**Background**
A toy brand sells through large retail chains that reopen the price every year. It needs a remote-controlled police robot for children from five. The robot must drive, look as if it walks, strike poses, talk and light up. It is played with on indoor floors, among dust and hair.

**Goals**
- 100,000 robots a year, at no more than 13.50 US dollars each ex works, with room to go lower.
- It moves forward, backward and round corners at 0.12 m/s or more on a hard floor, with a gait that reads as walking.
- The arms are posed by hand and stay where they are put.
- It has a changing face, a light beam, sounds, and recording and playback of the child's voice.
- One hour of play per charge, and a recharge within 3 hours.

**Constraints**
- 315 mm tall with movable headgear raised, and 650 g.
- It drives on a floor sloping 8 degrees without tipping.
- It survives a 20 N push on the end of an arm, a leg or the movable headgear when that is at the end of its travel.
- 3.7 V rechargeable supply, charged at 5 V through Micro-USB B. Plug overmoulds measure up to 10.6 x 8.5 mm.
- It obeys the brand's existing handset: infrared, 38 kHz.
- EN 71-1 and EN IEC 62115. The supply must not be reachable without a tool, and a jammed drive must stay safe.
- Our factory has moulding, toolmaking, sheet metal, painting, plating, printing and hand assembly. Suppliers nearby offer turning, heading, die casting, springs, rubber, textiles, circuit boards, motors and cells.

The designer's answer:

**A walk that never lifts a foot**

The price and the gait pull against each other. True walking needs a driven hip, knee and ankle in each leg: six geared servos, and a controller that balances 315 mm of robot. At 13.50 dollars that is out. One rigid wheeled base is cheapest, but it only glides. I put wheels in both feet, one motor in each, and leave the leg joints passive. Pulse the feet in turn and the legs scissor: a shuffle for two motors.

Three free pivots in a row would fold under the body. So each leg gets an inner link, parallel to the line from hip to ankle and offset 12 mm back and 7 mm up. It keeps the foot level, and a slot in it leads the knee pin. The hip is 158 mm above the floor and the ankle 37. With 13 degrees of swing each way, a foot moves 121 x sin 13 = 27 mm from centre.

The links alone would still let the body slide forward over both feet at once. An acetal rocker in the pelvis joins the thighs, so that one can only go forward as the other goes back. Play here shows at the head, so link eyes and rocker get about 0.1 mm where hip, knee and ankle get 0.2. I still expect about 7 mm of sway.

As the link keeps the foot level, a 20 N push at the floor reaches the hip as 20 x 121 = 2,420 N mm. A hollow bush on the thigh, 11.5 mm from the hip axis, stops in a slot of the pelvis: 210 N, or about 7 MPa of shear in the bush. Its 6 mm bore also passes the motor lead with its plug.

**Two driven feet**

Each foot weighs on the floor with half of 6.4 N. If all of that sat on the driven tyres, at a friction of 0.6, they would slip at 3.2 x 0.6 x 11 = 21 mN m. Climbing 8 degrees takes 5 mN m a foot.

A 130-size motor gives 0.5 mN m at 0.3 A and 8,400 rpm. With three gear stages, 21.5 to 1, that is about 7 mN m and 0.45 m/s: little in hand on the slope, and too fast for a tall toy. With a fourth, 62.7 to 1, I get 0.5 x 62.7 x 0.65 = 20 mN m and 134 rpm, which is 0.15 m/s on 22 mm tyres. At the driver's 0.5 A limit it is 41 mN m, so the tyres slip first. That puts 5.8 N on the last tooth, roughly 15 MPa at module 0.5 and 2.5 mm width.

The compound gears are acetal. The motor pinion is PA6, because unlike plastics wear each other less. The case is PA6 too, and the steel wheel axles run straight in it, without bearings. It is closed against hair. Its lid doubles as the foot's chassis and carries motor, ankle and idlers, so that the gear centres and the ankle come from one mould.

The driven axle lies 65 mm ahead of the idlers. I estimate the centre of mass at 140 mm up and near the middle, so 8 degrees shifts it 20 mm out of about 32. A skid under the toe, 1 mm off the floor, catches a forward rock.

**Arms that stay put**

Motors in the arms would cost more than the drive, so the arms are posed by hand. Each has three axes: swing from 30 degrees back to 70 forward, lift to 100, and elbow from 20 to 95.

An arm of about 40 g with its centre 55 mm out needs 22 mN m. At lift and elbow a screw squeezes a 2 mm rubber washer to 1.55. That is about 24 N, and 24 x 0.5 x 4.8 = 58 mN m. Swing clicks on a thin acetal ring with 36 teeth, against ribs in the torso. The visor and the knee covers turn against foam washers.

At the swing stop, 20 N on the fingertips is 20 x 115 = 2,300 N mm. A key at 7.5 mm radius takes 307 N over 3 x 5.8 mm: 18 MPa of shear, with bending on top. Its two halves bend separately, each held at both ends, by the shoulder ball and by the flange 4.8 mm further in: 307 x 4.8 / 12 / (2 x 3 x 1.5² / 6) = 55 MPa. The key must be 6 mm wide, in a wider slot of the torso, which brings that to 14 MPa and the shear to 9. The arm link beside its shoulder eye sees about 30 MPa in bending. Both are ABS, which yields near 40 MPa in tension, so these are the pieces I will test first. A push on the visor puts about 100 N on two 3.4 mm lugs: 11 MPa even if one takes it all.

**Shells, colour and pins**

At this volume every plastic piece is injection moulded. ABS does the shells, 2 mm thick for the most part. Visor, knee covers, windows and lenses are PC, for clarity and toughness. Body and head part front from back, the legs left from right, so each half comes out of a plain two-part mould wherever it can.

Price decides the finish. Colour is in the resin; only the chest plate and mouth vent are painted, and the lamp reflector is chromed. Most trim is heat staked, which costs neither screw nor adhesive. Shins, links, gear cases and knee covers are alike on both legs, which saves moulds. The 20 steel pins and axles in a robot make two million a year, so they are cold headed or cut on the header, not turned.

**One cell, five boards**

A 600 mAh pouch cell, 5 x 30 x 41.5 mm, lies low in the back. Driving without pause, the motors take 0.6 A and lights and electronics 0.28 A: 41 minutes. Driving half the time it is 0.58 A, or 62 minutes, before speech. A bigger cell costs mass and money, but an hour of steady driving takes 880 mAh. So the cell must be 1,000 mAh, which leaves 120 for speech and adds about 9 g, and the charger must give 0.47 A to keep the charging time below.

The charger gives 0.28 A, so 600 mAh takes 2.1 hours plus the final taper. The USB well is 11.6 x 9.4 mm, for the largest plug. A 2 A fuse guards the cell. A jammed motor is held at 0.5 A, which is 0.93 W in its winding, and switched off after a second.

The main board sits in the chest. The others serve the face's 24 LEDs, the chest sensors, the searchlight and the power input. The infrared receiver has its own black sleeve, so the robot's emitters and lamps cannot shine straight into it. Its flared mouth sees 45 degrees to every side.

**Closing it up**

Trim, sleeves, button and sensor board go into the front torso. Head, arms and the finished legs with their pelvis are laid in from behind, and the rear torso traps them with six screws. The shoulder caps snap on. The backpack, with speaker, microphone, power board and searchlight, goes on last with three screws. Leads have service loops, so back and backpack are plugged in while they stand 45 mm off. Of the four sockets side by side behind the backpack, neighbours differ in family, but the speaker's and the searchlight's are alike, so those two plugs can be swapped by mistake. The searchlight's pair must become three-way.

For a new cell, the backpack comes off, then the back, then the main board.

**Against the brief**

- Volume: the processes suit it, but mould cavities and assembly hours for 100,000 a year must still be worked out.
- Price: not costed; to be done before release. Two motors, passive legs, coloured resin, staking and shared moulds serve it.
- Speed: 0.15 m/s with both feet driving. Pulsed in turn they give half, 0.077 m/s: missed. The controller must keep the slower foot rolling at 0.11 m/s, for 0.13 on average; then to be tested on a low cell.
- Gait: to be tested with children. No spring centres the legs, so they scissor to their stops before the robot turns.
- Poses: lift and elbow hold on paper, with 58 against 22 mN m, until the rubber has lost 60% of its force; its ageing, swing and visor to be tested.
- Face, beam, sound and recording: provided for; to be tested.
- Height: met, 315 mm.
- Mass: estimated at 650 g, with no margin, so the larger cell's 9 g must be saved elsewhere; to be weighed.
- Slope: to be tested.
- Dust and hair: the gear cases are closed, but hair can wind round the axles beside the wheels; to be tested.
- Play time: about an hour at half driving, missed at 41 minutes of driving without pause until the cell grows; then to be tested with speech.
- Charging: 2.1 hours plus taper; to be tested.
- 20 N push: missed at the shoulder key until it is widened; then to be tested, with the shoulder key and arm link closest to their limits.
- Micro-USB plug: met for the largest overmould, with 0.45 mm or more a side.
- Handset: to be tested. From behind, commands arrive only by reflection.
- Safety standards: to be tested. The cell is behind screws. A jammed motor's heat must be worked out, also with its driver failed: the 2 A fuse lets its 1 A pass.

Two more points stay open. There is no slip clutch, so a child who presses the robot down and shoves it loads the gears beyond the tyres' normal slip. I must work out the teeth for that, and add a clutch if they fail. And there are no encoders: stored moves are timed, and drift as the cell runs down, so the controller must correct them for its voltage.

The model that follows still has the narrow key, the 600 mAh cell, its charger and the two like sockets. I will not release it until all four are changed.

design.py (build123d, millimetres) builds the pieces and their assembly, and ends with product, the parts list, where each made piece names the folder of its shop programs. Its other words: bodies: what moves as one, the first standing still; joins: how the copies of a body hold; joints: a tree, each at 0 in the pose drawn; stops: copies that meet at the end of a range; loops: pins that close a linkage; couples: gears, screws, belts and cables; rolls: how it runs on the floor; cables: drawn only; order: each copy with the way it comes from, and how far; show: about six seconds of the product at work; along: threaded on before the wire is fixed; bends: pressed aside as the other moves; yearly: how many are made in a year; spec: the ratings, loads, sizes and flows of such a product; drives: what moves each axis. Part 1 of 4:

FILE: design.py
"""Patrol robot: a remote-controlled police toy that glides and shuffles on wheels in its feet. It looks toward -y; its left is +x."""
import functools
import math

from build123d import *


def tan(degrees):
    return math.tan(math.radians(degrees))


def polar(centre, radius, degrees):
    return centre[0] + radius * math.cos(math.radians(degrees)), centre[1] + radius * math.sin(math.radians(degrees))


def arc(centre, radius, first, last, steps=6):
    return [polar(centre, radius, first + (last - first) * k / steps) for k in range(steps + 1)]


def flip(points):
    return [(-u, v) for u, v in points]


def both(points):
    """An outline from its half."""
    return [*points, *flip(p for p in reversed(points) if p[0])]


def rect(u0, u1, v0, v1):
    return [(u0, v0), (u1, v0), (u1, v1), (u0, v1)]


# ---------------------------------------------------------------- sizes: mouldings and fasteners
WALL = 2.0  # shells
TRIM = 1.4  # caps, pads and panels
GAP = 0.15  # under a piece of trim
PLAY = 0.2  # at running faces
DRAFT = 0.75  # bosses, ribs and cut edges
SKIN_DRAFT = 2.5  # sculpted faces, at their parting
KNURL_SEAT = 0.985  # a hole for a knurled pin, as a share of the pin
SNUG = 0.1  # play of a locating peg or seat, and of the joints that keep the body upright
TIGHT = 0.04  # the pinion on the motor's knurled shaft
PEG_D = 2.6
STAKE = dict(d=2.2, hole=2.4, head=4, crown=3, high=1.3, seat=3.2)  # a stud under a piece of trim, heat staked so far under the shell's skin
WASHER_T, WASHER_ROOM, FOAM_ROOM = 2, 1.55, 1.3  # the washer of a friction hinge: free, squeezed if of rubber, squeezed if of foam
HOOK_L, HOOK_W, HOOK_T, HOOK_BARB = 8, 5, 1.3, 0.6  # snap hooks
SEAM_W, SEAM_DEEP = 0.8, 0.4  # panel lines
SPIGOT = 1.0  # a screw boss enters its mate so far
SEAT = 1.6  # plastic under a screw's head
SCREW = dict(d=2.6, length=8, head=4.9, high=2.15, pilot=2.1, clear=2.8, boss=5.2, well=5.4, tube=8.0)  # pan-head tapping screw 2.6 x 8
SMALL_SCREW = dict(d=2.3, length=7, head=4.4, high=1.9, pilot=1.85, clear=2.5, boss=4.6, well=4.9, tube=7.4)  # pan-head tapping screw 2.3 x 7
# A sculpted half is a table of rows: a station along it, then the corners (across, height) of its outline there.

# ---------------------------------------------------------------- sizes: legs. Foot, shin and knee cover are drawn about the leg's middle plane
LEG_X = 37.5
LEG_Y = 3
HIP, KNEE, ANKLE = (LEG_Y, 158), (LEG_Y, 107), (LEG_Y, 37)
SOLE_ROWS = [  # z, then (y, x) from toe to heel: the bevel round the sole, which meets the foot in a crease
    (2, (-49.5, 10.5), (-41, 26.5), (-22, 31), (8, 28), (27.5, 25.5), (43.8, 10.5)),
    (46, (-68.5, 18.5), (-57.5, 45.5), (-27.5, 50), (8, 44.5), (35.5, 39), (53.5, 13.5))]
FOOT_ROWS = [
    (0, (-53.5, 12), (-43.5, 29.5), (-23, 36), (8, 32), (29, 29), (47, 11)),
    (11, (-53, 12), (-43, 29), (-23, 34.5), (8, 31), (29, 28), (45.5, 11)),
    (20, (-52, 12), (-42, 28), (-22, 31.5), (8, 29), (29, 26), (42.5, 11)),
    (30, (-49.5, 10), (-40, 23), (-21, 28), (7, 26), (26, 23), (35, 10)),
    (38, (-45, 8), (-36, 18), (-20, 22), (0, 21), (12, 16), (17, 8)),
    (44, (-36, 5), (-31, 11), (-20, 14), (-8, 13), (-2, 10), (1, 5))]
SHIN_ROWS = [  # z, then (y, x) from front to back
    (24, (-27, 10), (-16, 21), (-3, 26), (13, 26), (22, 12)),
    (34, (-29, 10), (-17, 21), (-3, 26), (13, 26), (24, 12)),
    (44, (-29, 10), (-17, 21), (-3, 26), (13, 26), (24, 12)),
    (51, (-21, 12), (-12, 20), (-2, 22), (14, 22), (24, 12)),
    (58, (-17, 13), (-10, 19), (0, 21.5), (14, 21.5), (24, 12)),
    (67, (-18, 14), (-10, 20), (2, 24), (15, 24), (26, 12)),
    (77, (-19, 15), (-10, 21), (5, 27), (17, 27), (29, 13)),
    (85, (-20, 15), (-10, 20), (8, 27), (18, 27), (29, 13)),
    (95, (-20, 14), (-11, 19), (4, 19.5), (17, 19.5), (26, 13)),
    (106, (-17, 14), (-10, 19), (2, 19.5), (15, 19.5), (22, 13)),
    (119, (-16, 14), (-10, 19), (2, 19.5), (15, 19.5), (21, 13))]
THIGH_PARTING = (38, 31.5)
THIGH_OUT_ROWS = [  # z, then (y, x) from front to back
    (98, (-5, 47), (-2, 53.5), (8, 53.5), (10, 47)),
    (106, (-11, 47), (-7, 53.5), (12, 53.5), (16, 47)),
    (119, (-20, 46), (-11, 53.5), (13, 53.5), (21, 46)),
    (135, (-24, 45), (-13, 52.5), (14, 52.5), (23, 45)),
    (149, (-24, 43), (-12, 50.5), (14, 50.5), (23, 44)),
    (161, (-21, 39), (-10, 45.5), (14, 45.5), (22, 41)),
    (171, (-13, 37), (-7, 41.5), (12, 41.5), (17, 38)),
    (174, (-7, 34), (-4, 36), (9, 36), (12, 34))]
THIGH_IN_ROWS = [
    (98, (-5, 28), (-2, 20.8), (8, 20.8), (10, 28)),
    (106, (-11, 28), (-7, 20.5), (12, 20.5), (16, 28)),
    (119, (-20, 26), (-11, 15), (12, 15), (21, 26)),
    (135, (-24, 24), (-10, 9.5), (11, 9.5), (23, 24)),
    (144, (-24, 22), (-7, 9.5), (10, 9.5), (23, 23)),
    (152, (-23.5, 23), (-12, 15.8), (13, 15.8), (23, 23)),
    (161, (-21, 25), (-11, 16), (13, 16), (22, 25)),
    (171, (-13, 26), (-7, 20.5), (12, 20.5), (17, 26)),
    (174, (-7, 28), (-4, 26), (9, 26), (12, 28))]
KNEE_COVER_ROWS = [  # z, then (x, y) from the arm to the middle of the shield
    (82.5, (22.6, -8), (18, -20), (9, -26), (4, -27)),
    (92, (22.6, -11), (20, -21), (13, -31), (5, -33)),
    (102, (22.6, -11), (19.3, -22), (13, -32), (5, -34.5)),
    (112, (22.6, -11), (17.5, -22), (12, -31), (5, -33.5)),
    (119, (22.6, -11), (15, -22), (10, -28.5), (5, -30.5))]
PELVIS_ROWS = [  # z, then (y, x)
    (146, (-4, 4), (-2, 7), (8, 7), (10, 4)),
    (149, (-13, 6), (-9, 10), (13, 10), (17, 6)),
    (155, (-19, 8), (-13, 14), (17, 14), (22, 8)),
    (163, (-23, 9), (-16, 14.5), (19, 14.5), (24, 9)),
    (176, (-25, 10), (-19, 18), (20, 18), (25, 10))]

HIP_SWING = 13
PIN = dict(d=3, head=5, high=1, long=45, short=12, knurl=6, edge=0.3)  # the long ones, at knee and ankle, have no head: a stud or cap is pressed on each end
BORE = PIN["d"] + PLAY
GRIP = 3  # of a knurl in its seat
SHANK_SEAT = PIN["d"] - 0.01  # a light press on the plain shank of a link pin
STEM_D, STEM_X, STEM_FLAT = 6.4, 17.6, 2.5  # of the knee studs and ankle caps: across, its end from the leg's middle, the flat that keys it
PIVOT_BOSS = 7.4
HIP_AXLE = dict(d=5, head=7.6, high=1.5, long=85, knurl=6, edge=0.4)  # through both thighs and the pelvis; its knurl sits in the right thigh
HIP_HEAD_X, HIP_BORE, HIP_BOSS = 43.6, HIP_AXLE["d"] + PLAY, 9.2

FOOT_SCREWS = [(-44, 19), (27, 19)]
FOOT_JOINT = -5
FOOT_SOCKET = [(35, -2), (34.5, 9), (30, 15), (22.5, 22), (15, 26.5), (13.4, 40)]  # radius, x: the shin rolls in it
HEEL_SOCKET = [(25, -2), (24.5, 13), (14.8, 26.6), (13.6, 40)]
SOCKET_FLOOR = [(-50, 30), (-8, 23), (14, 23), (45, 28), (45, 80), (-50, 80)]
TOE_CAP = [(2.6, (-52, 10), (-47, 12)), (11, (-54.6, 10), (-49, 12)), (17, (-54.4, 9.5), (-49, 11.5)), (24, (-52.6, 5), (-49, 6.5))]
WHEEL_WINDOW = (-41.5, -19.5, 24)  # y from, to; x
IDLER_WINDOW = (29.4, 40.6, 9.8)
TOE_SKID = [(-50.3, 3), (-49, 1), (-46.5, 1), (-44.5, 3)]  # catches the robot when it rocks forward
BAND = [(-49, 42), (-44, 38.5), (-36, 32), (-27, 24), (-19, 21), (-8, 9.5), (18, 9.5), (16, 28), (0, 49), (-45, 49)]
BAND_RIB = [(-40, 39), (-33, 33.5), (-24, 26), (-17, 24), (-12, 29), (-20, 38), (-34, 43)]
BAND_PEGS = [(-22, 28), (-3, 17), (11, 16)]

SHIN_SCREWS = [(-11, 91), (24.4, 78)]
SHIN_LUG = 10.5
SHIN_TOP = 97
SHIN_HEM = [(-40, 39.5), (-28, 39.5), (-17, 36), (-7, 30), *arc(ANKLE, 11, 232, 308, 4), (16, 31), (32, 34)]
SHIN_TAB = [(40, (-30.4, 7), (-26, 8.5)), (44.5, (-30.2, 7), (-26, 8.5)), (52, (-23.5, 5.5), (-19.5, 7)), (58.5, (-17.6, 4), (-16.4, 5))]
SHIN_DOTS = [(-3, 80, 5), (-3, 73, 4.4), (-4, 66.5, 3.6)]  # y, z, width
ANKLE_DISC = (11, 28.3)  # radius, x
ANKLE_CAP = (13, 2.2)  # across, high
KNEE_WIDTH = 16  # half of the thigh, between the shin's lugs
COVER_DISC, COVER_RIM = 11.5, (8.2, 24.4)  # its rim round the knee stud: radius, x
COVER_BACK = 16
KNEE_STUD = (10.4, 1.3)  # its head: across, high
FOAM_WASHER, KNEE_WASHER_X = (STEM_D - 0.2, 10, WASHER_T), 22.4  # stretched onto a knee stud or ear cap, whose head squeezes it: bore, across, thick; its seat on the cover
COVER_EDGE = [(-40, 121), (-26, 121), (-23.5, 110), (-21.5, polar(KNEE, COVER_DISC, 195)[1]), *arc(KNEE, COVER_DISC, 195, -90, 19), (-13, 93), (-25, 81.5), (-40, 81.5)]
COVER_SHIELD = both([(4, 86), (6.5, 90), (13, 94.5), (14.5, 103), (11.5, 110), (8.5, 113), (7.5, 117.5)])
COVER_VENT = [(6.5, 86), (9.5, 86.4), (14.6, 91), (13.4, 92.6), (8, 89)]
COVER_RIBS = (97.2, 100.2)
COVER_SWING, COVER_WAY = (-13, 2.4), 200
KNEE_HOLLOW = [*arc(KNEE, COVER_DISC + 1, COVER_WAY - 270, COVER_WAY - 90, 12), *(polar(polar(KNEE, COVER_DISC + 1, COVER_WAY + turn), 30, COVER_WAY) for turn in (-90, 90))]

THIGH_SCREWS = [(-11, 142), (1, 131)]  # under the pad
THIGH_JOINT = 35
THIGH_NOTCH = [(6.5, 178), (8, 166), (11.5, 157), (30, 156), (30, 178)]  # for the inner link
PAD = [(-30, 128), (-19, 125), (-12, 128), (-3, 128), (3, 126.5), (9, 122), (16, 129), (17, 150), (15, 164), (8, 166.5), (-5, 166.5), (-10, 153), (-30, 150)]
PAD_PEGS = [(10, 140), (-4, 149)]
PAD_HOOKS = [(-7.5, 127.9, -1), (1.5, 166.7, 1)]  # y, z, the way the barb points: the pad unclips, for the screws and the axle under it
PAD_STUD = (1, 143)
BUSH_R, BUSH_ANGLE, BUSH_D, BUSH_BORE = 11.5, 172, 8.6, 6  # on the thigh: it passes the motor's lead with its JST ZH plug (4.5 x 3.4) into the pelvis, and stops the hip at the ends of its slot
LEG_WIRE = polar(HIP, BUSH_R, BUSH_ANGLE)

LINK_OFFSET = (12, 7)  # the inner link's pivots, from hip and ankle: it keeps the foot level and leads the knee
LINK_TOP, LINK_FOOT = ((LEG_Y + LINK_OFFSET[0], z + LINK_OFFSET[1]) for _, z in (HIP, ANKLE))
LINK_T, LINK_W, LINK_SLOT, LINK_BELLY = 3, 6.6, 3.4, 7.5  # it is deepest at the knee, where a push on the foot bends it
LINK_RIB = (8, 1.6, 52, 158)  # along its rear edge, against buckling: wide, thick; z from, to
LINK_FACE = LINK_T / 2 + PLAY
LINK_POST = [(0.5, 6, 7.8), (15, 6, 8.4), (LEG_X - LINK_FACE, 0.5, 7.6)]  # the hollow bracket that carries its top: x, rise over the pin, width
LINK_POST_CORE = [(0, 6, 4.8), (15, 6, 4.4), (LEG_X - LINK_FACE - 7, 1.5, 3.6)]
PELVIS_SCREWS = [(-15.5, 168.5), (14, 154.5)]
PELVIS_SIDE = 15.6
PELVIS_NECK = (14, 10, 176, 178.9, 180.5)  # half length, half width; z of its root, of the flange's underside and top
PELVIS_REST = (3, 17)  # a pad beside its neck carries the torso's floor, snug under the flange: half width, x of its end
ROCKER_ARM, ROCKER_REACH = 10.5, 21  # its height over the hip, and from its spindle to each ball
ROCKER_Z = HIP[1] + ROCKER_ARM
ROCKER_BALL, ROCKER_SPINDLE, ROCKER_T, ROCKER_BEARING = 6, 6, 6, 2
ROCKER_W, ROCKER_NECK, ROCKER_TAPER = 13, 5.4, 14  # it widens with its bending moment: at the spindle, at the ball, the neck's half angle

# ---------------------------------------------------------------- sizes: foot drive
MODULE, PINION, WHEEL, AXLE_GEAR = 0.5, 11, 32, 28  # 62.7 to 1
SHIFT, BACKLASH = 0.3, 0.08
GEAR_W, PINION_W, AXLE_GEAR_W, GEAR_STEP = 2.0, 3.0, 2.5, 2.5
SHAFT_D, SHAFT_L, SHAFT_EDGE = 2, 14, 0.25
TYRE_D, RIM_D, TYRE_W = 22, 18, 6
IDLER_D, IDLER_W, IDLER_X = 10, 4, 5
AXLE = (-30, TYRE_D / 2)  # the inner tyre, stretched on its rim, clears the tube of the toe screw
IDLER = (35, IDLER_D / 2)
STAGE = MODULE * (PINION + WHEEL) / 2
MESH_ANGLES = (35, -10, 0, 0)  # from the axle back to the motor
THIRD = polar(AXLE, MODULE * (PINION + AXLE_GEAR) / 2, MESH_ANGLES[0])
SECOND = polar(THIRD, STAGE, MESH_ANGLES[1])
FIRST = polar(SECOND, STAGE, MESH_ANGLES[2])
MOTOR = polar(FIRST, STAGE, MESH_ANGLES[3])
GEAR_SHAFTS = [FIRST, SECOND, THIRD]
CASE_WALL, CASE_JOINT, CASE_SIDE = 1.5, -4, 16.5
DRIVE_AXLE_L, IDLER_AXLE_L = 2 * (CASE_SIDE + PLAY + TYRE_W), 2 * (IDLER_X + IDLER_W)
MOTOR_FACE = CASE_JOINT + CASE_WALL
GEAR_FACE = CASE_JOINT - 0.4
CASE = [(-40.6, 7), (-36, 1.7), (-26, 1.7), (-21, 4.7), (13, 4.7), (17, 9), (23, 21.5), (23, 26), (20.5, 28.3), (-5, 29.5), (-9, 27), (-35, 27), (-38.6, 23), (-40.6, 15)]
CASE_SCREWS = [(-3.5, 26), (20, 24.5), (-34.2, 23.7)]  # the first two hold the motor cap too
TOWER = [(-20, 26.5), (21, 26), (19.5, 45), (16, 48.5), (0, 44.4), (-4.6, 39.5)]
TOWER_BOSS = 9
CHASSIS_RIB = [(-31.6, 12.8), (-27.6, 22.5), (-8.4, 30.2), (0.4, 35.9), (1.1, 34.8), (-7.8, 29), (-26.6, 21.5), (-30.4, 12.3)]  # from the axle to the ankle
DC_MOTOR_D = 20.1  # can diameter
DC_MOTOR_FLATS = [15.1]  # thickness over the can's flats; none if it is round
DC_MOTOR_BODY = 25  # length of the can and its end cap
DC_MOTOR_CAP = 5  # length of the end cap
DC_MOTOR_TABS = 3  # length of the terminals behind it
DC_MOTOR_SHAFT = 2  # shaft diameter, round
DC_MOTOR_SHAFT_L = 9  # shaft's end from the front
DC_MOTOR_BOSS = 6.1  # boss round the shaft, diameter
DC_MOTOR_BOSS_H = 1.6  # boss height
DC_MOTOR_SCREWS = []  # threads in the front from the middle, along x; none if it is clamped
DC_MOTOR_THREAD = 0  # their thread
DC_MOTOR_VENTS = []  # cooling windows in the can, height; none if closed
MOTOR_TABS, MOTOR_BACK = 0.33 * DC_MOTOR_D, MOTOR_FACE + DC_MOTOR_BODY  # of the 130-size motor: its terminals from the axis, its end
MOTOR_OHMS, MOTOR_LIMIT = 3.7, 0.5  # its winding; the amperes at which its driver chops

# ---------------------------------------------------------------- sizes: torso and backpack
CHEST_ROWS = [  # z, then (x, y) from the side to the middle
    (176.5, (30, -11), (23, -21), (13, -24), (4, -26)),
    (196, (29, -9), (23, -19), (13, -23.5), (4, -25.5)),
    (204, (33, -9), (26, -20), (13, -25), (4, -27.5)),
    (213, (39, -10), (30, -22), (14, -27.5), (4, -30)),
    (224, (42.5, -11), (34, -25), (16, -31), (4, -32)),
    (236, (41.5, -13), (33, -28), (17, -33), (4, -32.5)),
    (246, (40, -12), (31, -25), (17, -30.5), (4, -32)),
    (254, (38.5, -9), (30, -18), (17, -24), (4, -26)),
    (259, (38, -6), (30, -12), (17, -17), (4, -18)),
    (263, (37.5, -4), (30, -7), (17, -9), (4, -10))]
BACK_ROWS = [
    (176.5, (30, 12), (23, 24), (13, 26), (4, 26)),
    (196, (29, 12), (23, 24), (13, 26), (4, 26)),
    (204, (33, 12), (27, 24), (13, 26), (4, 26)),
    (213, (39, 12), (32, 24), (14, 26), (4, 26)),
    (224, (42.5, 11), (35, 24), (16, 26), (4, 26)),
    (236, (41.5, 13), (35, 24), (17, 26), (4, 26)),
    (246, (40, 12), (34, 24), (17, 26), (4, 26)),
    (254, (38.5, 9), (33, 22), (17, 25), (4, 25)),
    (259, (38, 6), (32, 19), (17, 23), (4, 23)),
    (263, (37.5, 4), (31, 15), (17, 20), (4, 20))]
BELT_ROWS = [  # z, then (x, depth)
    (176.4, (33, 11), (25, 23), (9, 27)),
    (178.5, (35, 12), (26, 24), (9, 28.5)),
    (184, (35, 12), (26, 24), (9, 28.5)),
    (185.5, (33.5, 11), (25, 23), (9, 27.5)),
    (191, (33, 11), (25, 22.5), (9, 27)),
    (193, (30.5, 10), (23.5, 21), (9, 26.5))]
TORSO_SCREWS, BELT_SCREWS = both([(28, 251), (29, 216)]), both([(19, 184.3)])
TORSO_JOINT = -10
NECK_TROUGH = [(-22, 266), (-19.5, 256), (19.5, 256), (22, 266)]
COLLAR_BACK, COLLAR_TOP = 19.5, 260.4
COLLAR = both([(4.8, 250.5), (7, 254.2), (18, 252.8), (21.5, 255.8), (23, 262)])
RIB_CAGE = [(21, 212.3), (26.6, 205.3), (29.5, 203.6), (50, 198), (50, 226), (38, 224.4), (36.6, 221), (32.5, 220), (31.2, 222.1), (27.2, 222.1), (23.4, 219), (19.5, 214.5)]
BACK_RIBS = [(26.6, 205.3), *RIB_CAGE[2:6], (30, 223.4)]
RIB_DIMPLE = (27.5, 213)
BREASTBONE = both([(6.4, 172.5), (8, 175), (7.2, 187), (7.2, 195.6), (8.8, 197.7), (7.8, 203.5), (3, 210), (4.2, 214.6)])
BUCKLE = both([(6.4, 174), (8.2, 176.4), (7, 184), (6.4, 187), (6.4, 191), (7.2, 196.5), (3, 198.4)])
BUCKLE_GROOVE, BUCKLE_SEAM = both([(2.5, 191), (2.5, 195.4), (5, 199)]), [(1.8, 191.8), (5.6, 187)]
PLATE = both([(5.1, 250.1), (7.3, 253.8), (18.2, 252.4), (21.6, 255.2), (28, 254.8), (46, 257.5), (46, 226), (37.6, 224.9), (36.2, 221.4), (32.7, 220.5), (31.4, 222.6), (27, 222.6),
              (24.2, 220.4), (22.5, 220.4), (18.4, 223.1), (11.7, 225.2), (9.8, 237.1), (7.9, 238.5), (4.6, 236.6)])
PLATE_T, PLATE_BACK = 2.1, 8
BREAST = [(12.6, 226.4), (18.6, 224.6), (23, 222.4), (30, 226), (38.5, 236), (39, 247), (35, 253.4), (23, 253.6), (20.8, 251.2), (20.6, 248), (17, 245), (17, 236.8), (11, 237.6)]
PLATE_PEGS = both([(22, 231), (11, 248.5)])
DIMPLE = (30, 241.8, 9.4)  # x, z, across
PORT_Z, PORT_PITCH, PORT_BORE = 242.7, 15.5, 5.8
PORTS = [(k * PORT_PITCH, PORT_Z) for k in (-1, 0, 1)]
PORT_DS, PORT_FACES = (7.6, 8.6, 7.6), (-33, -34.6, -33)
PORT_SEAT, PORT_STEP = -28.5, 0.9  # each black sleeve stands on the sensor board and has a shoulder under the shell, so that no light passes between them
RECEIVER = dict(wide=6, long=6.95, thick=3.9, lens=2.5, high=1.7, top=3, pitch=2.54, leg=0.5, hole=0.9)  # TSOP34838; top: from its end to the lens's axis
RECEIVER_Y, RECEIVER_LEGS = -30.4, 5.6  # it stands on bent legs, with its lens in the sleeve's mouth: its face, its legs from the port
RECEIVER_PINS = [(RECEIVER_LEGS, PORT_Z + k * RECEIVER["pitch"]) for k in (-1, 0, 1)]
RECEIVER_ROOM = rect(-3.3, 6.4, -3.3, 3.3)
BADGE = (0, 226.3)
BADGE_D, BADGE_SEAT = 16, -32.6
BUTTON = (0, 204.2)
BUTTON_SIZE, BUTTON_FACE, BUTTON_SEAT, BUTTON_TRAVEL = (12, 8.8), -31, -23.6, 0.25
BUTTON_FLOAT = 0.4  # from its flange to the shell, so that no tolerance holds the switch down
LENS = [(22.4, 219.2), (18.2, 222.5), (11.6, 224.2), (9.9, 218.6), (5, 214.4), (3.6, 210.2), (9.3, 205), (16.4, 209.8)]
LENS_PEGS = [(9.2, 209.6), (17.3, 218.3)]
LENS_LAMP = (13, 214)
BELLY = [(7.6, 187.5), (16.6, 188.8), (18.8, 187.9), (23, 190.1), (24.7, 193.2), (42, 193.4), (42, 199.3), (29.3, 203.2), (26.3, 205), (20.6, 212), (19.2, 214), (16.7, 209.5), (9.4, 204.5), (8.3, 203.4), (9.2, 197.6), (7.6, 195.4)]
BELLY_FACETS = [[(10.4, 203.6), (16.8, 208.4), (19.4, 211.4), (24, 205.6), (15.2, 200.4), (10.4, 200.6)],
                [(8.6, 188.8), (15.2, 189.7), (14.8, 199.4), (10.2, 199.6), (10.2, 197.2), (8.6, 195)],
                [(16.2, 189.8), (18.8, 189), (22.3, 190.9), (24, 194.2), (26.4, 194.4), (27.6, 202.8), (24.8, 204.8), (15.8, 199.6)]]
BELLY_PEGS = [(12.4, 193), (19.5, 203)]
BACK_BAND = both([(42, 193.4), (42, 198.8)])
BACK_BAND_PEGS = both([(20, 196)])
BOARD_T = 1.6
SENSOR_Y = -18.5  # the board's face
SENSOR_BOARD = both([(10, 199), (21, 216), (21, 248.6)])
SENSOR_SCREWS = both([(16.5, 228)]) + [(0, 214)]
MAIN_Y = 9
MAIN_BOARD = both([(19, 197), (24, 202), (24, 244), (19, 249)])
MAIN_SCREWS = both([(20.8, 207), (20.8, 240)])
CELL = (30, 5, 41.5)  # 503040 pouch cell: wide, thick, long
CELL_Z, CELL_Y, TAPE = 188.5, 23, 0.9
WIRE_WINDOW = rect(-15, 15, 234.5, 247.5)  # a finger reaches the backpack's sockets through it
PACK_WINDOW = rect(-15, 15, 213, 247.5)  # in the backpack's front, which a frame on the back shuts all round
CELL_LEADS = -7
PH_PITCH, PH_HIGH, ZH_PITCH, ZH_HIGH, PICO_PITCH, PICO_HIGH = 2, 6, 1.5, 4.5, 1.25, 4.2
PACK_SOCKETS = {name: (x, 242) for name, x in (("microphone", -12), ("speaker", -3), ("supply", 3.5), ("lamp", 10.8))}
MOTOR_SOCKETS = {side: (side * 11, 201) for side in (1, -1)}
EYE_SOCKET, SENSOR_SOCKET = (17, 232), (0, 226)
EYE_PLUG, SENSOR_PLUG = (0, 292), (0, 234)
CELL_SOCKET, SUPPLY_SOCKET = (CELL_LEADS, 220.5), (3.5, 220.5)

PACK_Y = 26
PACK_ROWS = [  # z, then (x, y)
    (199, (22, 38), (17, 44)),
    (206, (28, 43), (22, 50)),
    (222, (32, 44), (24, 50)),
    (255, (32, 44), (24, 50)),
    (264, (28.5, 42), (21, 48.5)),
    (270, (22.5, 37), (17, 42))]
PACK_FLOOR = 48
PACK_FRONT, PACK_RIM = (26.2, 27.6), 1.2  # the front wall lies in a rebate of the rim: y from, to; what is left of the rim
PACK_SCREWS = [*both([(20.5, 229.5)]), (-20, 252.6)]  # the third is under the searchlight
POD, POD_Y = [(28.8, 208.5), (34, 210), (37, 219), (37, 230), (31, 232)], 42
SPEAKER = (0, 245)
SPEAKER_D = 28  # outside diameter
SPEAKER_H = 5  # depth over all
SPEAKER_RIM = 2  # width of the gasket on the rim
SPEAKER_RIM_H = 0.6  # gasket thickness
SPEAKER_TRAY = 2.6  # basket depth, rim to floor
SPEAKER_FLOOR = 22  # diameter of the basket's floor
SPEAKER_CUP = 13.5  # magnet cup diameter
SPEAKER_VENT = 2.2  # vents in the floor
SPEAKER_SCREWS = both([(18.5, 245)])
MICROPHONE, MICROPHONE_Y = (-12, 260.6), 46.6
MICROPHONE_SIZE = (6, 2.7)
POWER_Y = 42.4
POWER_BOARD = both([(21, 206.5), (21, 224), (15.5, 224), (14, 229)])
POWER_SCREWS = both([(17, 215)])
USB, SWITCH = (-7, 212), (6, 212)
USB_WELL, USB_HOLE, USB_FLOOR = (11.6, 9.4), (9, 4.2), 47.2  # Micro-USB B: for a plug's overmould of 10.6 x 8.5; for the socket; y of the well's floor
CORD_D = 3
CORD_LOOP = (36.5, 272)  # x, z: here the cord turns down toward the backpack
CORD_NOTCH, CORD_Y = [(23.4, 257.2), (25.8, 254.6), (35.2, 263.2), (32.8, 265.8)], 30

# ---------------------------------------------------------------- sizes: searchlight, drawn about the middle of its lens, with its axis along y
LAMP, LAMP_TILT = (-45, 2, 287), 10
BARREL = [(17.2, 3.5), (18.6, 3.9), (19.1, 6), (19.1, 9), (18, 10), (18, 24), (18.7, 25), (18.7, 28), (18, 29), (18, 38), (17.2, 39), (17.2, 43), (14.5, 47), (8, 48.5), (1.5, 49), (0, 49)]  # radius, y
BEZEL_D, GLASS_D = 34, 29
LAMP_BOARD_Y, LAMP_BOARD_D = 18, 26
LAMP_SCREWS = [(31.5, -10.5), (38.5, -9.5)]  # y, z: through the tongue of the mount
LAMP_TOP_SCREW = (41, 6)
LAMP_CORD = (33, 7)
CORD_STOP, CORD_STOP_X = (CORD_D + 0.05, 5.4, 2.5), 11.4  # crimped on inside barrel and backpack, they take a pull on the cord: bore, across, long
TONGUE_T = 3
MOUNT = [(-47, 258), (-33, 250.5), (-22, 250.5), (-19.5, 266.5), (-29, 274), (-47, 268)]
MOUNT_Y = (PACK_Y, 43.6)
STRUT, STRUT_Y = [(-40, 263.6), (-19.5, 263.6), (-28.4, 272.8), (-33.5, 267.2)], 14  # reaches forward under the barrel, with a framed pocket in its face

# ---------------------------------------------------------------- sizes: head
HEAD_PARTING = 4
EAR = (0, 282.5)
FACE_ROWS = [  # z, then (x, y) from the side to the middle
    (256.5, (11, -8), (10, -20), (4, -27)),
    (261, (15, -8), (13, -22), (4, -29)),
    (268, (19, -8), (15, -22), (4, -28.5)),
    (276, (20.3, -9), (16.5, -22), (5, -26.5)),
    (286, (20.5, -9), (17, -22), (6, -26.5)),
    (294, (19.8, -8), (16, -21), (6, -25)),
    (301, (16.5, -6), (13, -16), (5, -20)),
    (305.5, (11, -4), (9, -11), (4, -14)),
    (308, (5, -1), (4, -4), (2, -6))]
NAPE_ROWS = [
    (256.5, (11, 8), (9, 12), (4, 13)),
    (261, (15, 9), (12, 15), (4, 17)),
    (268, (19, 10), (15, 19), (5, 22)),
    (276, (20.3, 11), (16, 21), (6, 24)),
    (286, (20.5, 11), (16, 22), (6, 25)),
    (294, (19.8, 11), (15, 20), (6, 23)),
    (301, (16.5, 10), (12, 17), (5, 19)),
    (305.5, (11, 8), (8, 12), (4, 14)),
    (308, (5, 6), (4, 7), (2, 8))]
VISOR_ROWS = [  # raised: y, then (x, z)
    (-11, (22.8, 294), (18, 308), (7, 315)),
    (0, (22.8, 295), (18.5, 308), (7, 315)),
    (10, (22.8, 294), (18, 307), (7, 313.5)),
    (21, (22.8, 289), (17, 301), (7, 307.5))]
CREST_ROWS = [(297, (8.5, -19), (5, -23.5)), (303, (8.8, -16), (5, -20)), (308, (7.2, -9), (4, -12.5)), (310.7, (3.5, -2), (2, -4))]
BACK_CREST_ROWS = [(297, (8.5, 17), (5, 21)), (303, (8.8, 15), (5, 18.5)), (308, (7.2, 11), (4, 13)), (310.7, (3.5, 7), (2, 8))]
WINDOW = both([(4.9, 275.8), (7.4, 273.3), (14, 273.3), (16.2, 282), (15.6, 289.2), (10.7, 290.8), (7, 288.6)])
PANE = both([(4, 269), (8, 271.8), (20, 272), (20, 290.4), (11, 291.8), (5, 291.8), (3, 294.6)])
PANE_PEGS = [(0, 272), (0, 291.8)]
SNOUT = both([(8, 256.8), (10.3, 260), (5.4, 273), (3, 275.3)])
MOUTH = both([(4.1, 260.2), (4.1, 266.5), (2.8, 270.6)])
MOUTH_PEG, MOUTH_SEAT, MOUTH_SLOTS = (0, 265.4), -29.4, 268
BROW_VENTS = [[(8.8, 299.6), (9.2, 300.8), (13, 299.6), (12.8, 298.4)], [(8.2, 296.6), (8.6, 297.8), (13.4, 296.2), (13.2, 295)]]
CHEEK = [(10.6, 262), (8.4, 267.5), (12.6, 267.5), (11.8, 263.5)]
CREST_FACET = both([(6, 301.5), (3.8, 306.6)])
HEAD_SCREWS = both([(9.5, 295.6)])
HEAD_JOINT = -4
NECK = (7, -7, 9, 251.9, NECK_TROUGH[1][1] - WALL - GAP)  # half width; y from, to; z of the flange
NECK_SHOULDER = (NECK_TROUGH[1][1] + GAP, 257.5)  # z from, to: the torso's wall lies snug between it and the flange
EYE_Y = -13  # the board's face
EYE_BOARD = both([(9.4, 260.2), (11.4, 263.2), (14, 272), (14, 290.5), (5, 290.5), (5, 301)])
EYE_SCREWS = [*both([(7.6, 263.2)]), (0, 297.6)]
EYES = [(way * (2.6 + 2.5 * i), 279 + 2.8 * k) for way in (-1, 1) for k in range(3) for i in range(4)]
MASK_PEGS = both([(9, 288.4)])
MASK_LEGS = [*MASK_PEGS, *both([(9, 274.6)])]  # they hold the window in
PANE_T = 1.2
MASK_HOLES = [(at, 2.1) for at in MASK_PEGS]
EAR_D, EAR_STEM, EAR_KEY, EAR_SIDE = 18, 5.4, 1.2, 21.2  # both caps are pressed on one pin through the head
VISOR_BASE, VISOR_DISC, VISOR_SWING = 274, 7.8, 86
VISOR_EDGE = [(-9, 318), (-10, 300), (-VISOR_DISC, EAR[1]), *arc(EAR, VISOR_DISC, 200, 340, 7), (10, 288), (20, 302), (19.6, 318)]
VISOR_WASHER_X = 23.2  # seat of the foam washer under the ear cap
VISOR_LUG = (6.8, 288, 3.4)  # stop on the helmet: radius, angle, across

# ---------------------------------------------------------------- sizes: arms. The left is drawn: ball and cap about the ball's centre, forearm and hand about the elbow
SHOULDER, SHOULDER_TILT = (59, 0, 238.5), 6
UPPER_ARM = 42
POSE = {1: dict(swing=10, lift=10, bend=36), -1: dict(swing=-10, lift=7, bend=85)}  # left, right
SWING, LIFT, BEND = (-30, 70), (0, 100), (20, 95)
BALL_R, BALL_FACE, SHOULDER_SEAT = 17.5, -14.3, 24
STUB_D, STUB_END, STUB_FLANGE, STUB_KEY = 12, -19.1, (20, 2.8), (3, 9)
STUB_ROOT = 0.7  # chamfer at the root of its flange
DETENT_R, DETENT_W, DETENT_TEETH, DETENT_DEPTH, DETENT_RIM = 12, 4, 36, 0.35, 1.2
DETENT_LUG, DETENT_FORK = (2.4, 7), 9.4  # the ring's lugs: wide, inner radius; radius to the ends of the stub's fork
DETENT_X = STUB_END - STUB_FLANGE[1]
BALL_SCREW = (-7.5, 8.5)
BALL_SEAM = [(4, 8.5), (-4.8, -6.6), (-11, -9)]
CAP_ROWS = [  # x, then (y, z)
    (-16, (18.5, 14), (13, 20), (5, 22)),
    (-9, (20, 15), (14, 24), (5, 26.5)),
    (2, (20, 15), (14, 23.5), (5, 26.5)),
    (11, (17.5, 13), (12, 20), (5, 23)),
    (16, (13.5, 11), (9, 16), (4, 18)),
    (18.8, (10, 8), (8, 10), (3, 11))]
CAP_BASE = 3.5
CAP_HEM = [(-18, 2), (-17, 13), (-13.5, 7.2), (-10, 4.8), (-5, 4), (0, 5), (5, 6.2), (9, 6.2), (13, 5), (22, 5), (22, 2)]
CAP_DIMPLE = (1.5, 12.5, 11.5, 18)  # x, y, across, floor
CAP_WALL = 1.5
CAP_HOOK_Y, CAP_CATCH = 10.8, CAP_DIMPLE[3] - CAP_WALL - HOOK_L  # a hook hangs from each dimple and catches under a shelf of the ball; a blade frees it through the dimple
JOURNAL, BAND_W, HUB_W, COLLAR_D = 8, 2.2, 7, 11  # both friction hinges; they run on a band in the middle
LINK_SIZE, LINK_NECK, DRUM_R = (15, 11), 11, 11
LINK_STEP = (4, 0.9)  # along its edges: from the middle, deep
FOREARM_ROWS = [  # z, then (y, x) from the top to the underside
    (-41, (-18, 8), (-11, 17), (10, 17), (17, 8)),
    (-24, (-19, 8), (-12, 17.5), (12, 17.5), (19, 8)),
    (-6, (-20, 10), (-12, 17.5), (12, 17.5), (19, 9)),
    (6, (-18, 10), (-11, 16.5), (10, 16.5), (16, 9)),
    (15, (-10, 10), (-7, 13.5), (6, 13.5), (9, 10))]
CUFF_ROWS = [(-43, (-19.3, 11), (-10, 19), (10, 19), (18.3, 11)), (-35, (-20, 11), (-10, 19.2), (10, 19.2), (19.3, 11)), (-31, (-18, 8), (-11, 16.5), (11, 16.5), (17.5, 8))]
FOREARM_SCREW = (2, -27)
FOREARM_DOTS = [(-4, -7, 5), (-3, -14, 4.4), (-2, -20.5, 3.6), (3, 3, 5.6)]
WRIST = (6.5, 8, -36, -38)  # half width, half height; z of the bulkhead
WRIST_FLANGES = [(WRIST[2] + GAP, WRIST[2] + 2), (WRIST[3] - 1.7, WRIST[3] - GAP)]  # of the hand, one on each face of the bulkhead: z from, to
FINGER_PITCH, FINGER_TOP = 7.5, -15
FINGER_TIPS = (-21.5, -22.5, -20.5, -14)
FINGER_BACK = [(7.5, -53), (7, -62), (2, -69.6), (-7, -74.2)]
FINGER_PALM = [(-12, -68.6), (-8.4, -67.4), (-3.2, -64.2), (-1.2, -57), (0, -53)]
PALM = [(7, -57), (5.9, -61.4), (1.3, -68.5), (-7.4, -73), (-12.6, -72.7), (-13.2, -68.4), (-9.4, -66.3), (-4.4, -63.1), (-2.8, -56.7), (-5.4, -52.1), (-9, -50), (-9, -41), (8.5, -41), (9, -48)]
FINGER_WEB = [(-10, -72.4), (-19, -72.2), (-19.6, -68.7), (-10, -68.2)]
HAND_CORE = [(-7.2, -43), (6, -43), (6, -48), (5, -54), (4.2, -61), (0, -67.2), (-7.6, -71), (-10.8, -71.2), (-10.8, -69.5), (-8.2, -68.8), (-2.6, -64.8), (-0.7, -57), (-3.6, -51), (-7.2, -49)]
THUMB_CORE = [(-9.4, -44.2), (-15, -43.6), (-19.4, -46), (-23, -53), (-23, -60), (-20.6, -61), (-20.2, -54), (-15, -48.6), (-9.4, -48)]
THUMB = [(-8, -42), (-15, -41), (-21, -44), (-25.5, -52.5), (-25.5, -61), (-22.5, -65.5), (-18, -64), (-17.6, -55), (-13.5, -51), (-7, -50)]
THUMB_JOINTS = [[(-27, -55.5), (-16, -55.5)], [(-26, -48.4), (-16, -54.2)], [(-17.5, -40.5), (-14.5, -51)]]
GUARD_BASE = -13
GUARD_ROWS = [(-62, (-17, 6), (-13, 10), (13, 10), (17, 6)), (-56, (-17.6, 7.5), (-12.5, 12.4), (12.5, 12.4), (17.6, 7.5)), (-48, (-17.4, 8.5), (-11, 14.6), (11, 14.6), (17.4, 8.5)), (-43.3, (-17.2, 8.5), (-10, 15), (10, 15), (17.2, 8.5))]
GUARD_PEGS = [(-7, -47), (7, -47)]
GUARD_TONGUE = (13.7, 15, 6, -39)  # the cuff shuts over it: x from, to; half width; z of its end
GUARD_FACETS = [(GUARD_BASE + 0.3, [(-17, -43.6), (-20, -46.4), (-17.2, -50.2)]), (6, [(-15.6, -47), (-17, -50), (-15.6, -54)])]  # x, then (y, z): a ridge from the thumb


# ================================================================ shapes that all mouldings are built from
def spot(axis, at, level):
    """The point at that level along the axis; "at" holds the other two coordinates, in the order x, y, z."""
    values = list(at)
    values.insert("xyz".index(axis), level)
    return Vector(*values)


def box(x0, x1, y0, y1, z0, z1):
    return Solid.make_box(abs(x1 - x0), abs(y1 - y0), abs(z1 - z0), Plane((min(x0, x1), min(y0, y1), min(z0, z1))))


def rod(axis, at, d, start, end, draft=0.0):
    """A round boss or hole: d across at its start, growing by the draft toward its end."""
    place = Plane(spot(axis, at, start), z_dir=spot(axis, (0, 0), end - start))
    if not draft:
        return Solid.make_cylinder(d / 2, abs(end - start), place)
    return Solid.make_cone(d / 2, d / 2 + abs(end - start) * tan(draft), abs(end - start), place)


def grown(points, by):
    """The polygon with every side moved outward."""
    turn = math.copysign(1, sum(a[0] * b[1] - b[0] * a[1] for a, b in zip(points, [*points[1:], points[0]])))
    out = []
    for a, p, b in zip([points[-1], *points], points, [*points[1:], points[0]]):
        m, n = (Vector(q[1] - o[1], o[0] - q[0]).normalized() * turn for o, q in ((a, p), (p, b)))
        step = (m + n) * (by / (1 + m.dot(n)))
        out.append((p[0] + step.X, p[1] + step.Y))
    return out


def stroke(points, wide):
    """The outline of a line of that width."""
    normals = [Vector(b[1] - a[1], a[0] - b[0]).normalized() for a, b in zip(points, points[1:])]
    steps = [(m + n) * (wide / 2 / (1 + m.dot(n))) for m, n in zip([normals[0], *normals], [*normals, normals[-1]])]
    return [(u + way * step.X, v + way * step.Y) for way in (1, -1) for (u, v), step in list(zip(points, steps))[::way]]


def ring(axis, points, level, radius=0.0):
    """A closed outline at that level, its corners rounded over the given length."""
    corners = [spot(axis, p, level) for p in points]
    if not radius:
        return Wire.make_polygon(corners)
    bends = [[p + (q - p) * min(radius / (q - p).length, 0.45) for q in (a, b)] for a, p, b in zip([corners[-1], *corners], corners, [*corners[1:], corners[0]])]
    return Wire([edge for p, (a, b), (c, _) in zip(corners, bends, [*bends[1:], bends[0]]) for edge in (Edge.make_bezier(a, p, b), Edge.make_line(b, c))])


def stack(axis, points, steps, radius=0.0):
    """A solid through copies of one outline; steps: (level, how far the outline has grown there)."""
    return Solid.make_loft([ring(axis, grown(points, by), level, radius) for level, by in steps], ruled=True)


def slab(axis, points, start, end, draft=DRAFT, radius=0.0):
    """A rib, pad or window: the outline at its start, growing by the draft toward its end."""
    return stack(axis, points, [(start, 0), (end, abs(end - start) * tan(draft))], radius)


def turned(axis, at, profile):
    """A solid of revolution from (radius, level) points."""
    face = Face(Wire.make_polygon([spot(axis, (at[0] + r, at[1]), level) for r, level in profile]))
    return Solid.revolve(face, 360, Axis(spot(axis, at, 0), spot(axis, (0, 0), 1)))


def even(rows):
    """Rows at even steps, on curves that pass through the given ones and never overshoot them."""
    steps = [math.hypot(b[0] - a[0], max(abs(v - u) for u, v in zip(a[1:], b[1:]))) for a, b in zip(rows, rows[1:])]
    rates = [[(v - u) / h for u, v in zip(a, b)] for a, b, h in zip(rows, rows[1:], steps)]
    slopes = [rates[0], *([2 * p * q / (p + q) if p * q > 0 else 0 for p, q in zip(a, b)] for a, b in zip(rates, rates[1:])), rates[-1]]
    out, count = [], 2 * len(rows) + 2
    for i in range(count):
        s, k = i * sum(steps) / (count - 1), 0
        while k < len(steps) - 1 and s > steps[k]:
            s, k = s - steps[k], k + 1
        t, h = s / steps[k], steps[k]
        out.append([(1 + 2 * t) * (1 - t) ** 2 * a + t * (1 - t) ** 2 * h * p + t * t * (3 - 2 * t) * b + t * t * (t - 1) * h * q for a, b, p, q in zip(rows[k], rows[k + 1], slopes[k], slopes[k + 1])])
    return out

class Form:
    """One half of a sculpted body, standing on its parting plane.

    axes: the directions of a row's station, of "across" and of the height, which is the mould's pull. parting: its height at the first and last row.
    crease: the length over which the corners are rounded; without it the outline is one smooth curve. ruled: the rows are creases too.
    mirrored: the rows give half of a symmetric outline. shut: which of the two ends are closed by a wall."""

    def __init__(self, rows, axes, parting=(0, 0), crease=0.0, ruled=False, mirrored=False, shut=(True, True), wall=WALL):
        self.rows = [(s, *(both(corners) if mirrored else corners)) for s, *corners in rows]
        self.axes, self.parting, self.crease, self.ruled, self.shut, self.wall = axes, parting, crease, ruled, shut, wall
        self.pull = axes[2]
        self.side = math.copysign(1, rows[len(rows) // 2][1][1] - self.mid(rows[len(rows) // 2][0]))

    def mid(self, s):
        first, last = self.rows[0][0], self.rows[-1][0]
        return self.parting[0] + (self.parting[1] - self.parting[0]) * (s - first) / (last - first)

    def table(self, off, ends):
        """The rows moved out by "off" square to the skin, and shortened at each end."""
        spans = [(s, min(u for u, _ in c), max(u for u, _ in c), max(self.side * (h - self.mid(s)) for _, h in c)) for s, *c in self.rows]
        flat = []
        for k, (s, *corners) in enumerate(self.rows):
            a, b, (_, u0, u1, top) = spans[max(k - 1, 0)], spans[min(k + 1, len(spans) - 1)], spans[k]
            d0, d1, dh = (off * min(math.hypot(1, (b[i] - a[i]) / (b[0] - a[0])), 2.2) for i in (1, 2, 3))
            wide, high = max(1 + (d0 + d1) / (u1 - u0), 0.1), max(1 + dh / top, 0.1)
            flat.append([s, *(v for u, h in corners for v in ((u0 + u1 + d1 - d0) / 2 + (u - (u0 + u1) / 2) * wide, (h - self.mid(s)) * high))])
        for way, cut in zip((1, -1), ends):
            flat = flat[::way]
            s = flat[0][0] + way * cut
            while way * (flat[1][0] - s) < 0.5:
                flat.pop(0)
            t = max((s - flat[0][0]) / (flat[1][0] - flat[0][0]), 0)
            flat[0] = [s, *(u + (v - u) * t for u, v in zip(flat[0][1:], flat[1][1:]))]
            flat = flat[::way]
        return flat if self.ruled else even(flat)

    def section(self, row, lean, reach):
        s, corners = row[0], list(zip(row[1::2], row[2::2]))
        out = math.copysign(tan(SKIN_DRAFT), corners[0][0] - corners[-1][0])
        corners = [(corners[0][0] + out * abs(corners[0][1]), 0), *corners, (corners[-1][0] - out * abs(corners[-1][1]), 0)]
        place = lambda u, h: Vector(*(dict(zip(self.axes, (s + lean * self.side * h, u, h + self.mid(s))))[c] for c in "xyz"))
        poles = points = [place(*c) for c in corners]
        if self.crease:
            near = lambda p, q: p + (q - p) * min(self.crease / (q - p).length, 0.4)
            poles = [points[0], *(q for a, p, b in zip(points, points[1:], points[2:]) for q in (near(p, a), p, near(p, b))), points[-1]]
        degree = 3 if self.crease else 2
        spans = len(poles) - degree
        curve = Edge.make_bspline(poles, [0] * degree + list(range(spans + 1)) + [spans] * degree, degree)
        base = [points[-1], *([place(corners[k][0], -self.side * reach) for k in (-1, 0)] if reach else []), points[0]]
        return Wire([curve, *(Edge.make_line(a, b) for a, b in zip(base, base[1:]))])

    @functools.cache
    def solid(self, off=0.0, ends=None, reach=0.0):
        """The body, grown by "off"; it reaches so far past its parting. Both end faces lean in, for draft."""
        rows = self.table(off, ends or (-off, -off))
        first, last = rows[0][0], rows[-1][0]
        return Solid.make_loft([self.section(r, tan(1.2) * (first + last - 2 * r[0]) / (last - first), reach) for r in rows], ruled=self.ruled)

    def room(self):
        return self.solid(-self.wall, tuple(self.wall if shut else -1.0 for shut in self.shut), 1.0)

    def within(self, *features):
        """Bosses and ribs, cut off in the middle of the wall."""
        limit = self.solid(-self.wall / 2, tuple(self.wall / 2 if shut else -1.0 for shut in self.shut), 45.0)
        return [solid for feature in features for solid in (feature & limit).solids()]

    @functools.cache
    def top(self, at):
        """The skin's height over a point."""
        hits = self.solid().find_intersection_points(Axis(spot(self.pull, at, 0), spot(self.pull, (0, 0), 1)))
        return self.side * max(self.side * tuple(point)["xyz".index(self.pull)] for point, _ in hits)

    def patch(self, outline, inner, outer, start=0.5, radius=0.0):
        """The layer between two offsets of the skin, inside an outline."""
        base = self.parting[0] + self.side * start
        return (self.solid(outer) & slab(self.pull, outline, base, base + 50 * self.side, -DRAFT, radius)) - self.solid(inner, None, 1.0)

    def pegs(self, places, length):
        """Pegs under a piece of trim that lies on this skin."""
        return [rod(self.pull, at, PEG_D, self.top(at) + self.side * (GAP + TRIM / 2), self.top(at) - self.side * length) for at in places]

    def peg_holes(self, places, d=PEG_D + PLAY):
        return [rod(self.pull, at, d, self.top(at) + self.side * 4, self.top(at) - self.side * 7) for at in places]

    def stakes(self, places, blank):
        """Staked studs under a piece of trim that lies on this skin."""
        return [stake(self.pull, at, self.top(at) + self.side * (GAP + TRIM / 2), self.top(at) - self.side * STAKE["seat"], blank) for at in places]

    def stake_seats(self, places):
        """Gives the half shell in hand a hole for each stud, and a flat seat for its head."""
        seats = [(at, self.top(at) - self.side * STAKE["seat"]) for at in places]
        add(self.within(*(rod(self.pull, at, STAKE["head"] + 0.6, seat, seat + self.side * 8, DRAFT) for at, seat in seats)))
        cut(*(rod(self.pull, at, STAKE["head"] + 1, seat, seat - self.side * 6, DRAFT) for at, seat in seats), *self.peg_holes(places, STAKE["hole"]))


def stake(axis, at, root, seat, blank):
    """A stud whose end a hot punch forms into a head on its seat. blank: as moulded, with the head's volume in its length."""
    way, r, rim, crown, high = math.copysign(1, seat - root), STAKE["d"] / 2, STAKE["head"] / 2, STAKE["crown"] / 2, STAKE["high"]
    tip = seat + way * high * ((rim ** 2 + rim * crown + crown ** 2) / (3 * r ** 2) if blank else 1)
    end = [(r - 0.04, tip - way * 0.3), (r - 0.3, tip)] if blank else [(rim, seat), (crown, tip)]
    return turned(axis, at, [(0, root), (r + 0.05, root), (r, seat), *end, (0, tip)])


def nut_boss(axis, at, joint, wall, screw=SCREW):
    """The boss that a screw cuts its thread in, from its free end to the wall."""
    return rod(axis, at, screw["boss"], joint, wall + math.copysign(6, wall - joint), DRAFT)


def pilot(axis, at, joint, wall, screw=SCREW):
    """Its pilot hole, cored down to the wall, with a lead-in."""
    way, r = math.copysign(1, wall - joint), screw["pilot"] / 2
    deep = min(abs(wall - joint) - WALL - 0.5, 9 * screw["pilot"])
    return turned(axis, at, [(0, joint), (r + 0.35, joint), (r + 0.03, joint + way * 0.4), (r + 0.03 - deep * tan(0.55), joint + way * deep), (0, joint + way * deep)])


def head_tube(axis, at, joint, wall, screw=SCREW):
    """The tube that a screw's head sinks into; it reaches over the end of the nut boss."""
    way = math.copysign(1, wall - joint)
    return rod(axis, at, screw["tube"], joint - way * SPIGOT, wall + way * 6, DRAFT)


def head_well(axis, at, joint, wall, screw=SCREW):
    way, socket, clear, well = math.copysign(1, wall - joint), screw["boss"] / 2 + 0.1, screw["clear"] / 2, screw["well"] / 2
    mouth, seat, out = joint - way * (SPIGOT + 0.1), joint + way * SEAT, wall + way * 8
    return turned(axis, at, [(0, mouth), (socket + 0.2, mouth), (socket, joint), (clear, joint), (clear, seat), (well, seat), (well + abs(out - seat) * tan(DRAFT), out), (0, out)])


def pin_seat(at, floor, mouth, d=PIN["d"], grip=GRIP):
    """A hole along x for a knurled pin: tight at its floor, with a lead-in."""
    way, r, clear = math.copysign(1, mouth - floor), d * KNURL_SEAT / 2, (d + PLAY) / 2
    lean = (grip - GRIP) * tan(0.55)  # a deep seat needs draft
    return turned("x", at, [(0, floor), (r - lean / 2, floor), (r + 1.5 * lean, floor + way * grip), (clear, floor + way * (grip + 0.3)), (clear + (abs(mouth - floor) - grip) * tan(DRAFT), mouth), (0, mouth)])


def link_seat(at, floor, mouth):
    """A hole along x for the overhung pin of a leg's link, tight all the way: it grips the knurl at its floor, and the shank behind its lead-in."""
    way, r, shank, edge = math.copysign(1, mouth - floor), PIN["d"] * KNURL_SEAT / 2, SHANK_SEAT / 2, PIN["edge"]
    step = GRIP + (shank - r) / tan(0.6)
    return turned("x", at, [(0, floor), (r, floor), (r, floor + way * GRIP), (shank, floor + way * step), (shank, mouth - way * edge), (shank + 2 * edge, mouth + way * edge), (0, mouth + way * edge)])


def pin_bore(at, mouth, end, d=PIN["d"] + SNUG):
    """A hole along x that a pin runs through, with a lead-in at both ends."""
    way, r, wide = math.copysign(1, end - mouth), d / 2, d / 2 + abs(end - mouth) * tan(0.55)
    return turned("x", at, [(0, mouth), (r + 0.4, mouth), (r, mouth + way * 0.4), (wide, end - way * 0.3), (wide + 0.3, end), (0, end)])


def hook_profile():
    """(way along a snap hook from its root, way toward its barb)"""
    return [(-1.4, 0), (HOOK_L + 0.1, 0.1), (HOOK_L + 0.1, HOOK_BARB + 0.1), (HOOK_L + 0.5, HOOK_BARB), (HOOK_L + 2, 0), (HOOK_L + 2, 0.4 - HOOK_T), (-1.4, -HOOK_T)]


def screw_at(axis, at, level, way):
    """Where a screw lies: its head bears at that level and points along the axis, the given way."""
    return Location(Plane(spot(axis, at, level), z_dir=spot(axis, (0, 0), way)))


def screw_side(form, places, joint, heads, screw=SCREW):
    """Gives the half shell in hand its screw bosses: the tubes for the heads, or the bosses that take the threads."""
    body, hole = (head_tube, head_well) if heads else (nut_boss, pilot)
    add(form.within(*(body(form.pull, at, joint, form.top(at), screw) for at in places)))
    cut(*(hole(form.pull, at, joint, form.top(at), screw) for at in places))


def screws_in(axis, places, joint, way):
    return [screw_at(axis, at, joint + way * SEAT, way) for at in places]


def cut(*tools):
    add(list(tools), mode=Mode.SUBTRACT)


def opposite(part):
    """The same piece for the other side of the robot."""
    with BuildPart() as other:
        add(mirror(part, Plane.YZ, mode=Mode.PRIVATE))
    return other.part


# ================================================================ foot drive
def gear_outline(teeth, shift):
    """Involute teeth in the plane x = 0; one tooth points along y."""
    pitch, pressure = MODULE * teeth / 2, math.radians(20)
    base, root, tip = pitch * math.cos(pressure), pitch + MODULE * (shift - 1.25), pitch + MODULE * (shift + 0.92)
    involute = lambda angle: math.tan(angle) - angle
    half = (MODULE * (math.pi / 2 + 2 * shift * math.tan(pressure)) - BACKLASH / 2) / (2 * pitch) + involute(pressure)
    flank = [(r, math.degrees(half - involute(math.acos(min(base / r, 1))))) for r in (root, pitch + MODULE * shift, tip)]
    points = [[spot("x", polar((0, 0), r, k * 360 / teeth + way * a), 0) for r, a in flank[::-way]] for k in range(teeth) for way in (-1, 1)]
    return Face(Wire([edge for p, q in zip(points, [*points[1:], points[0]]) for edge in (Edge.make_three_point_arc(*p), Edge.make_line(p[-1], q[0]))]))


def teeth(count, shift, start, width):
    return Solid.extrude(gear_outline(count, shift).moved(Location((start, 0, 0))), (-width, 0, 0))


@functools.cache
def make_pinion():
    with BuildPart() as pinion:
        add(teeth(PINION, SHIFT, 0, PINION_W))
        cut(rod("x", (0, 0), SHAFT_D - TIGHT, 1, -4))
    return pinion.part


@functools.cache
def make_compound_gear():
    with BuildPart() as gear:
        add([teeth(WHEEL, -SHIFT, 0, GEAR_W), teeth(PINION, SHIFT, -GEAR_W, PINION_W)])
        cut(rod("x", (0, 0), SHAFT_D + 0.1, 1, -6))
    return gear.part


@functools.cache
def make_axle_gear():
    with BuildPart() as gear:
        add([teeth(AXLE_GEAR, -SHIFT, 0, AXLE_GEAR_W), rod("x", (0, 0), 4.6, -AXLE_GEAR_W, -AXLE_GEAR_W - 0.4)])
        cut(rod("x", (0, 0), SHAFT_D * KNURL_SEAT, 1, -6))
    return gear.part


def gear_phases():
    """The turn of each gear, from the motor to the axle, at which its teeth stand in the gaps of the one before."""
    phases = [0.0]
    for angle, count in zip(MESH_ANGLES[::-1], (WHEEL, WHEEL, WHEEL, AXLE_GEAR)):
        phases.append(angle - (phases[-1] - angle - 180) * PINION / count + 180 / count)
    return phases


def steel_rod(length, d=SHAFT_D, edge=SHAFT_EDGE):
    with BuildPart() as pin:
        Cylinder(d / 2, length, align=(Align.CENTER, Align.CENTER, Align.MIN))
        chamfer(pin.edges().filter_by(GeomType.CIRCLE), edge)
    return pin.part


def make_gear_shaft():
    return steel_rod(SHAFT_L)


def make_drive_axle():
    return steel_rod(DRIVE_AXLE_L)


def make_idler_axle():
    return steel_rod(IDLER_AXLE_L)


def make_wheel():
    r, bore = RIM_D / 2, SHAFT_D * KNURL_SEAT / 2
    with BuildPart() as wheel:
        add(turned("x", (0, 0), [(bore + 0.3, 0), (2.6, 0), (2.6, 0.4), (r + 0.9, 0.4), (r + 0.85, 1.3), (r + 0.05, 1.3), (r - 0.02, TYRE_W), (r - 1.3, TYRE_W), (r - 1.45, 1.9), (2.7, 1.9), (2.55, TYRE_W), (bore, TYRE_W), (bore, TYRE_W - GRIP), (bore + 0.04, 0.3)]))
    return wheel.part


def make_tyre():
    bore = 0.975 * RIM_D / 2  # stretched onto the rim
    with BuildPart() as tyre:
        add(turned("x", (0, 0), [(bore + 0.04, 1.3), (TYRE_D / 2 - 0.5, 1.3), (TYRE_D / 2, 1.9), (TYRE_D / 2 - 0.04, TYRE_W - 0.6), (TYRE_D / 2 - 0.5, TYRE_W), (bore, TYRE_W)]))
    return tyre.part


def make_idler():
    r, bore = IDLER_D / 2, SHAFT_D * KNURL_SEAT / 2
    with BuildPart() as idler:
        add(turned("x", (0, 0), [(bore + 0.3, 0), (2.4, 0), (2.4, 0.4), (r - 0.5, 0.4), (r, 1), (r - 0.05, IDLER_W - 0.6), (r - 0.6, IDLER_W), (bore, IDLER_W), (bore, 0.3)]))
    return idler.part
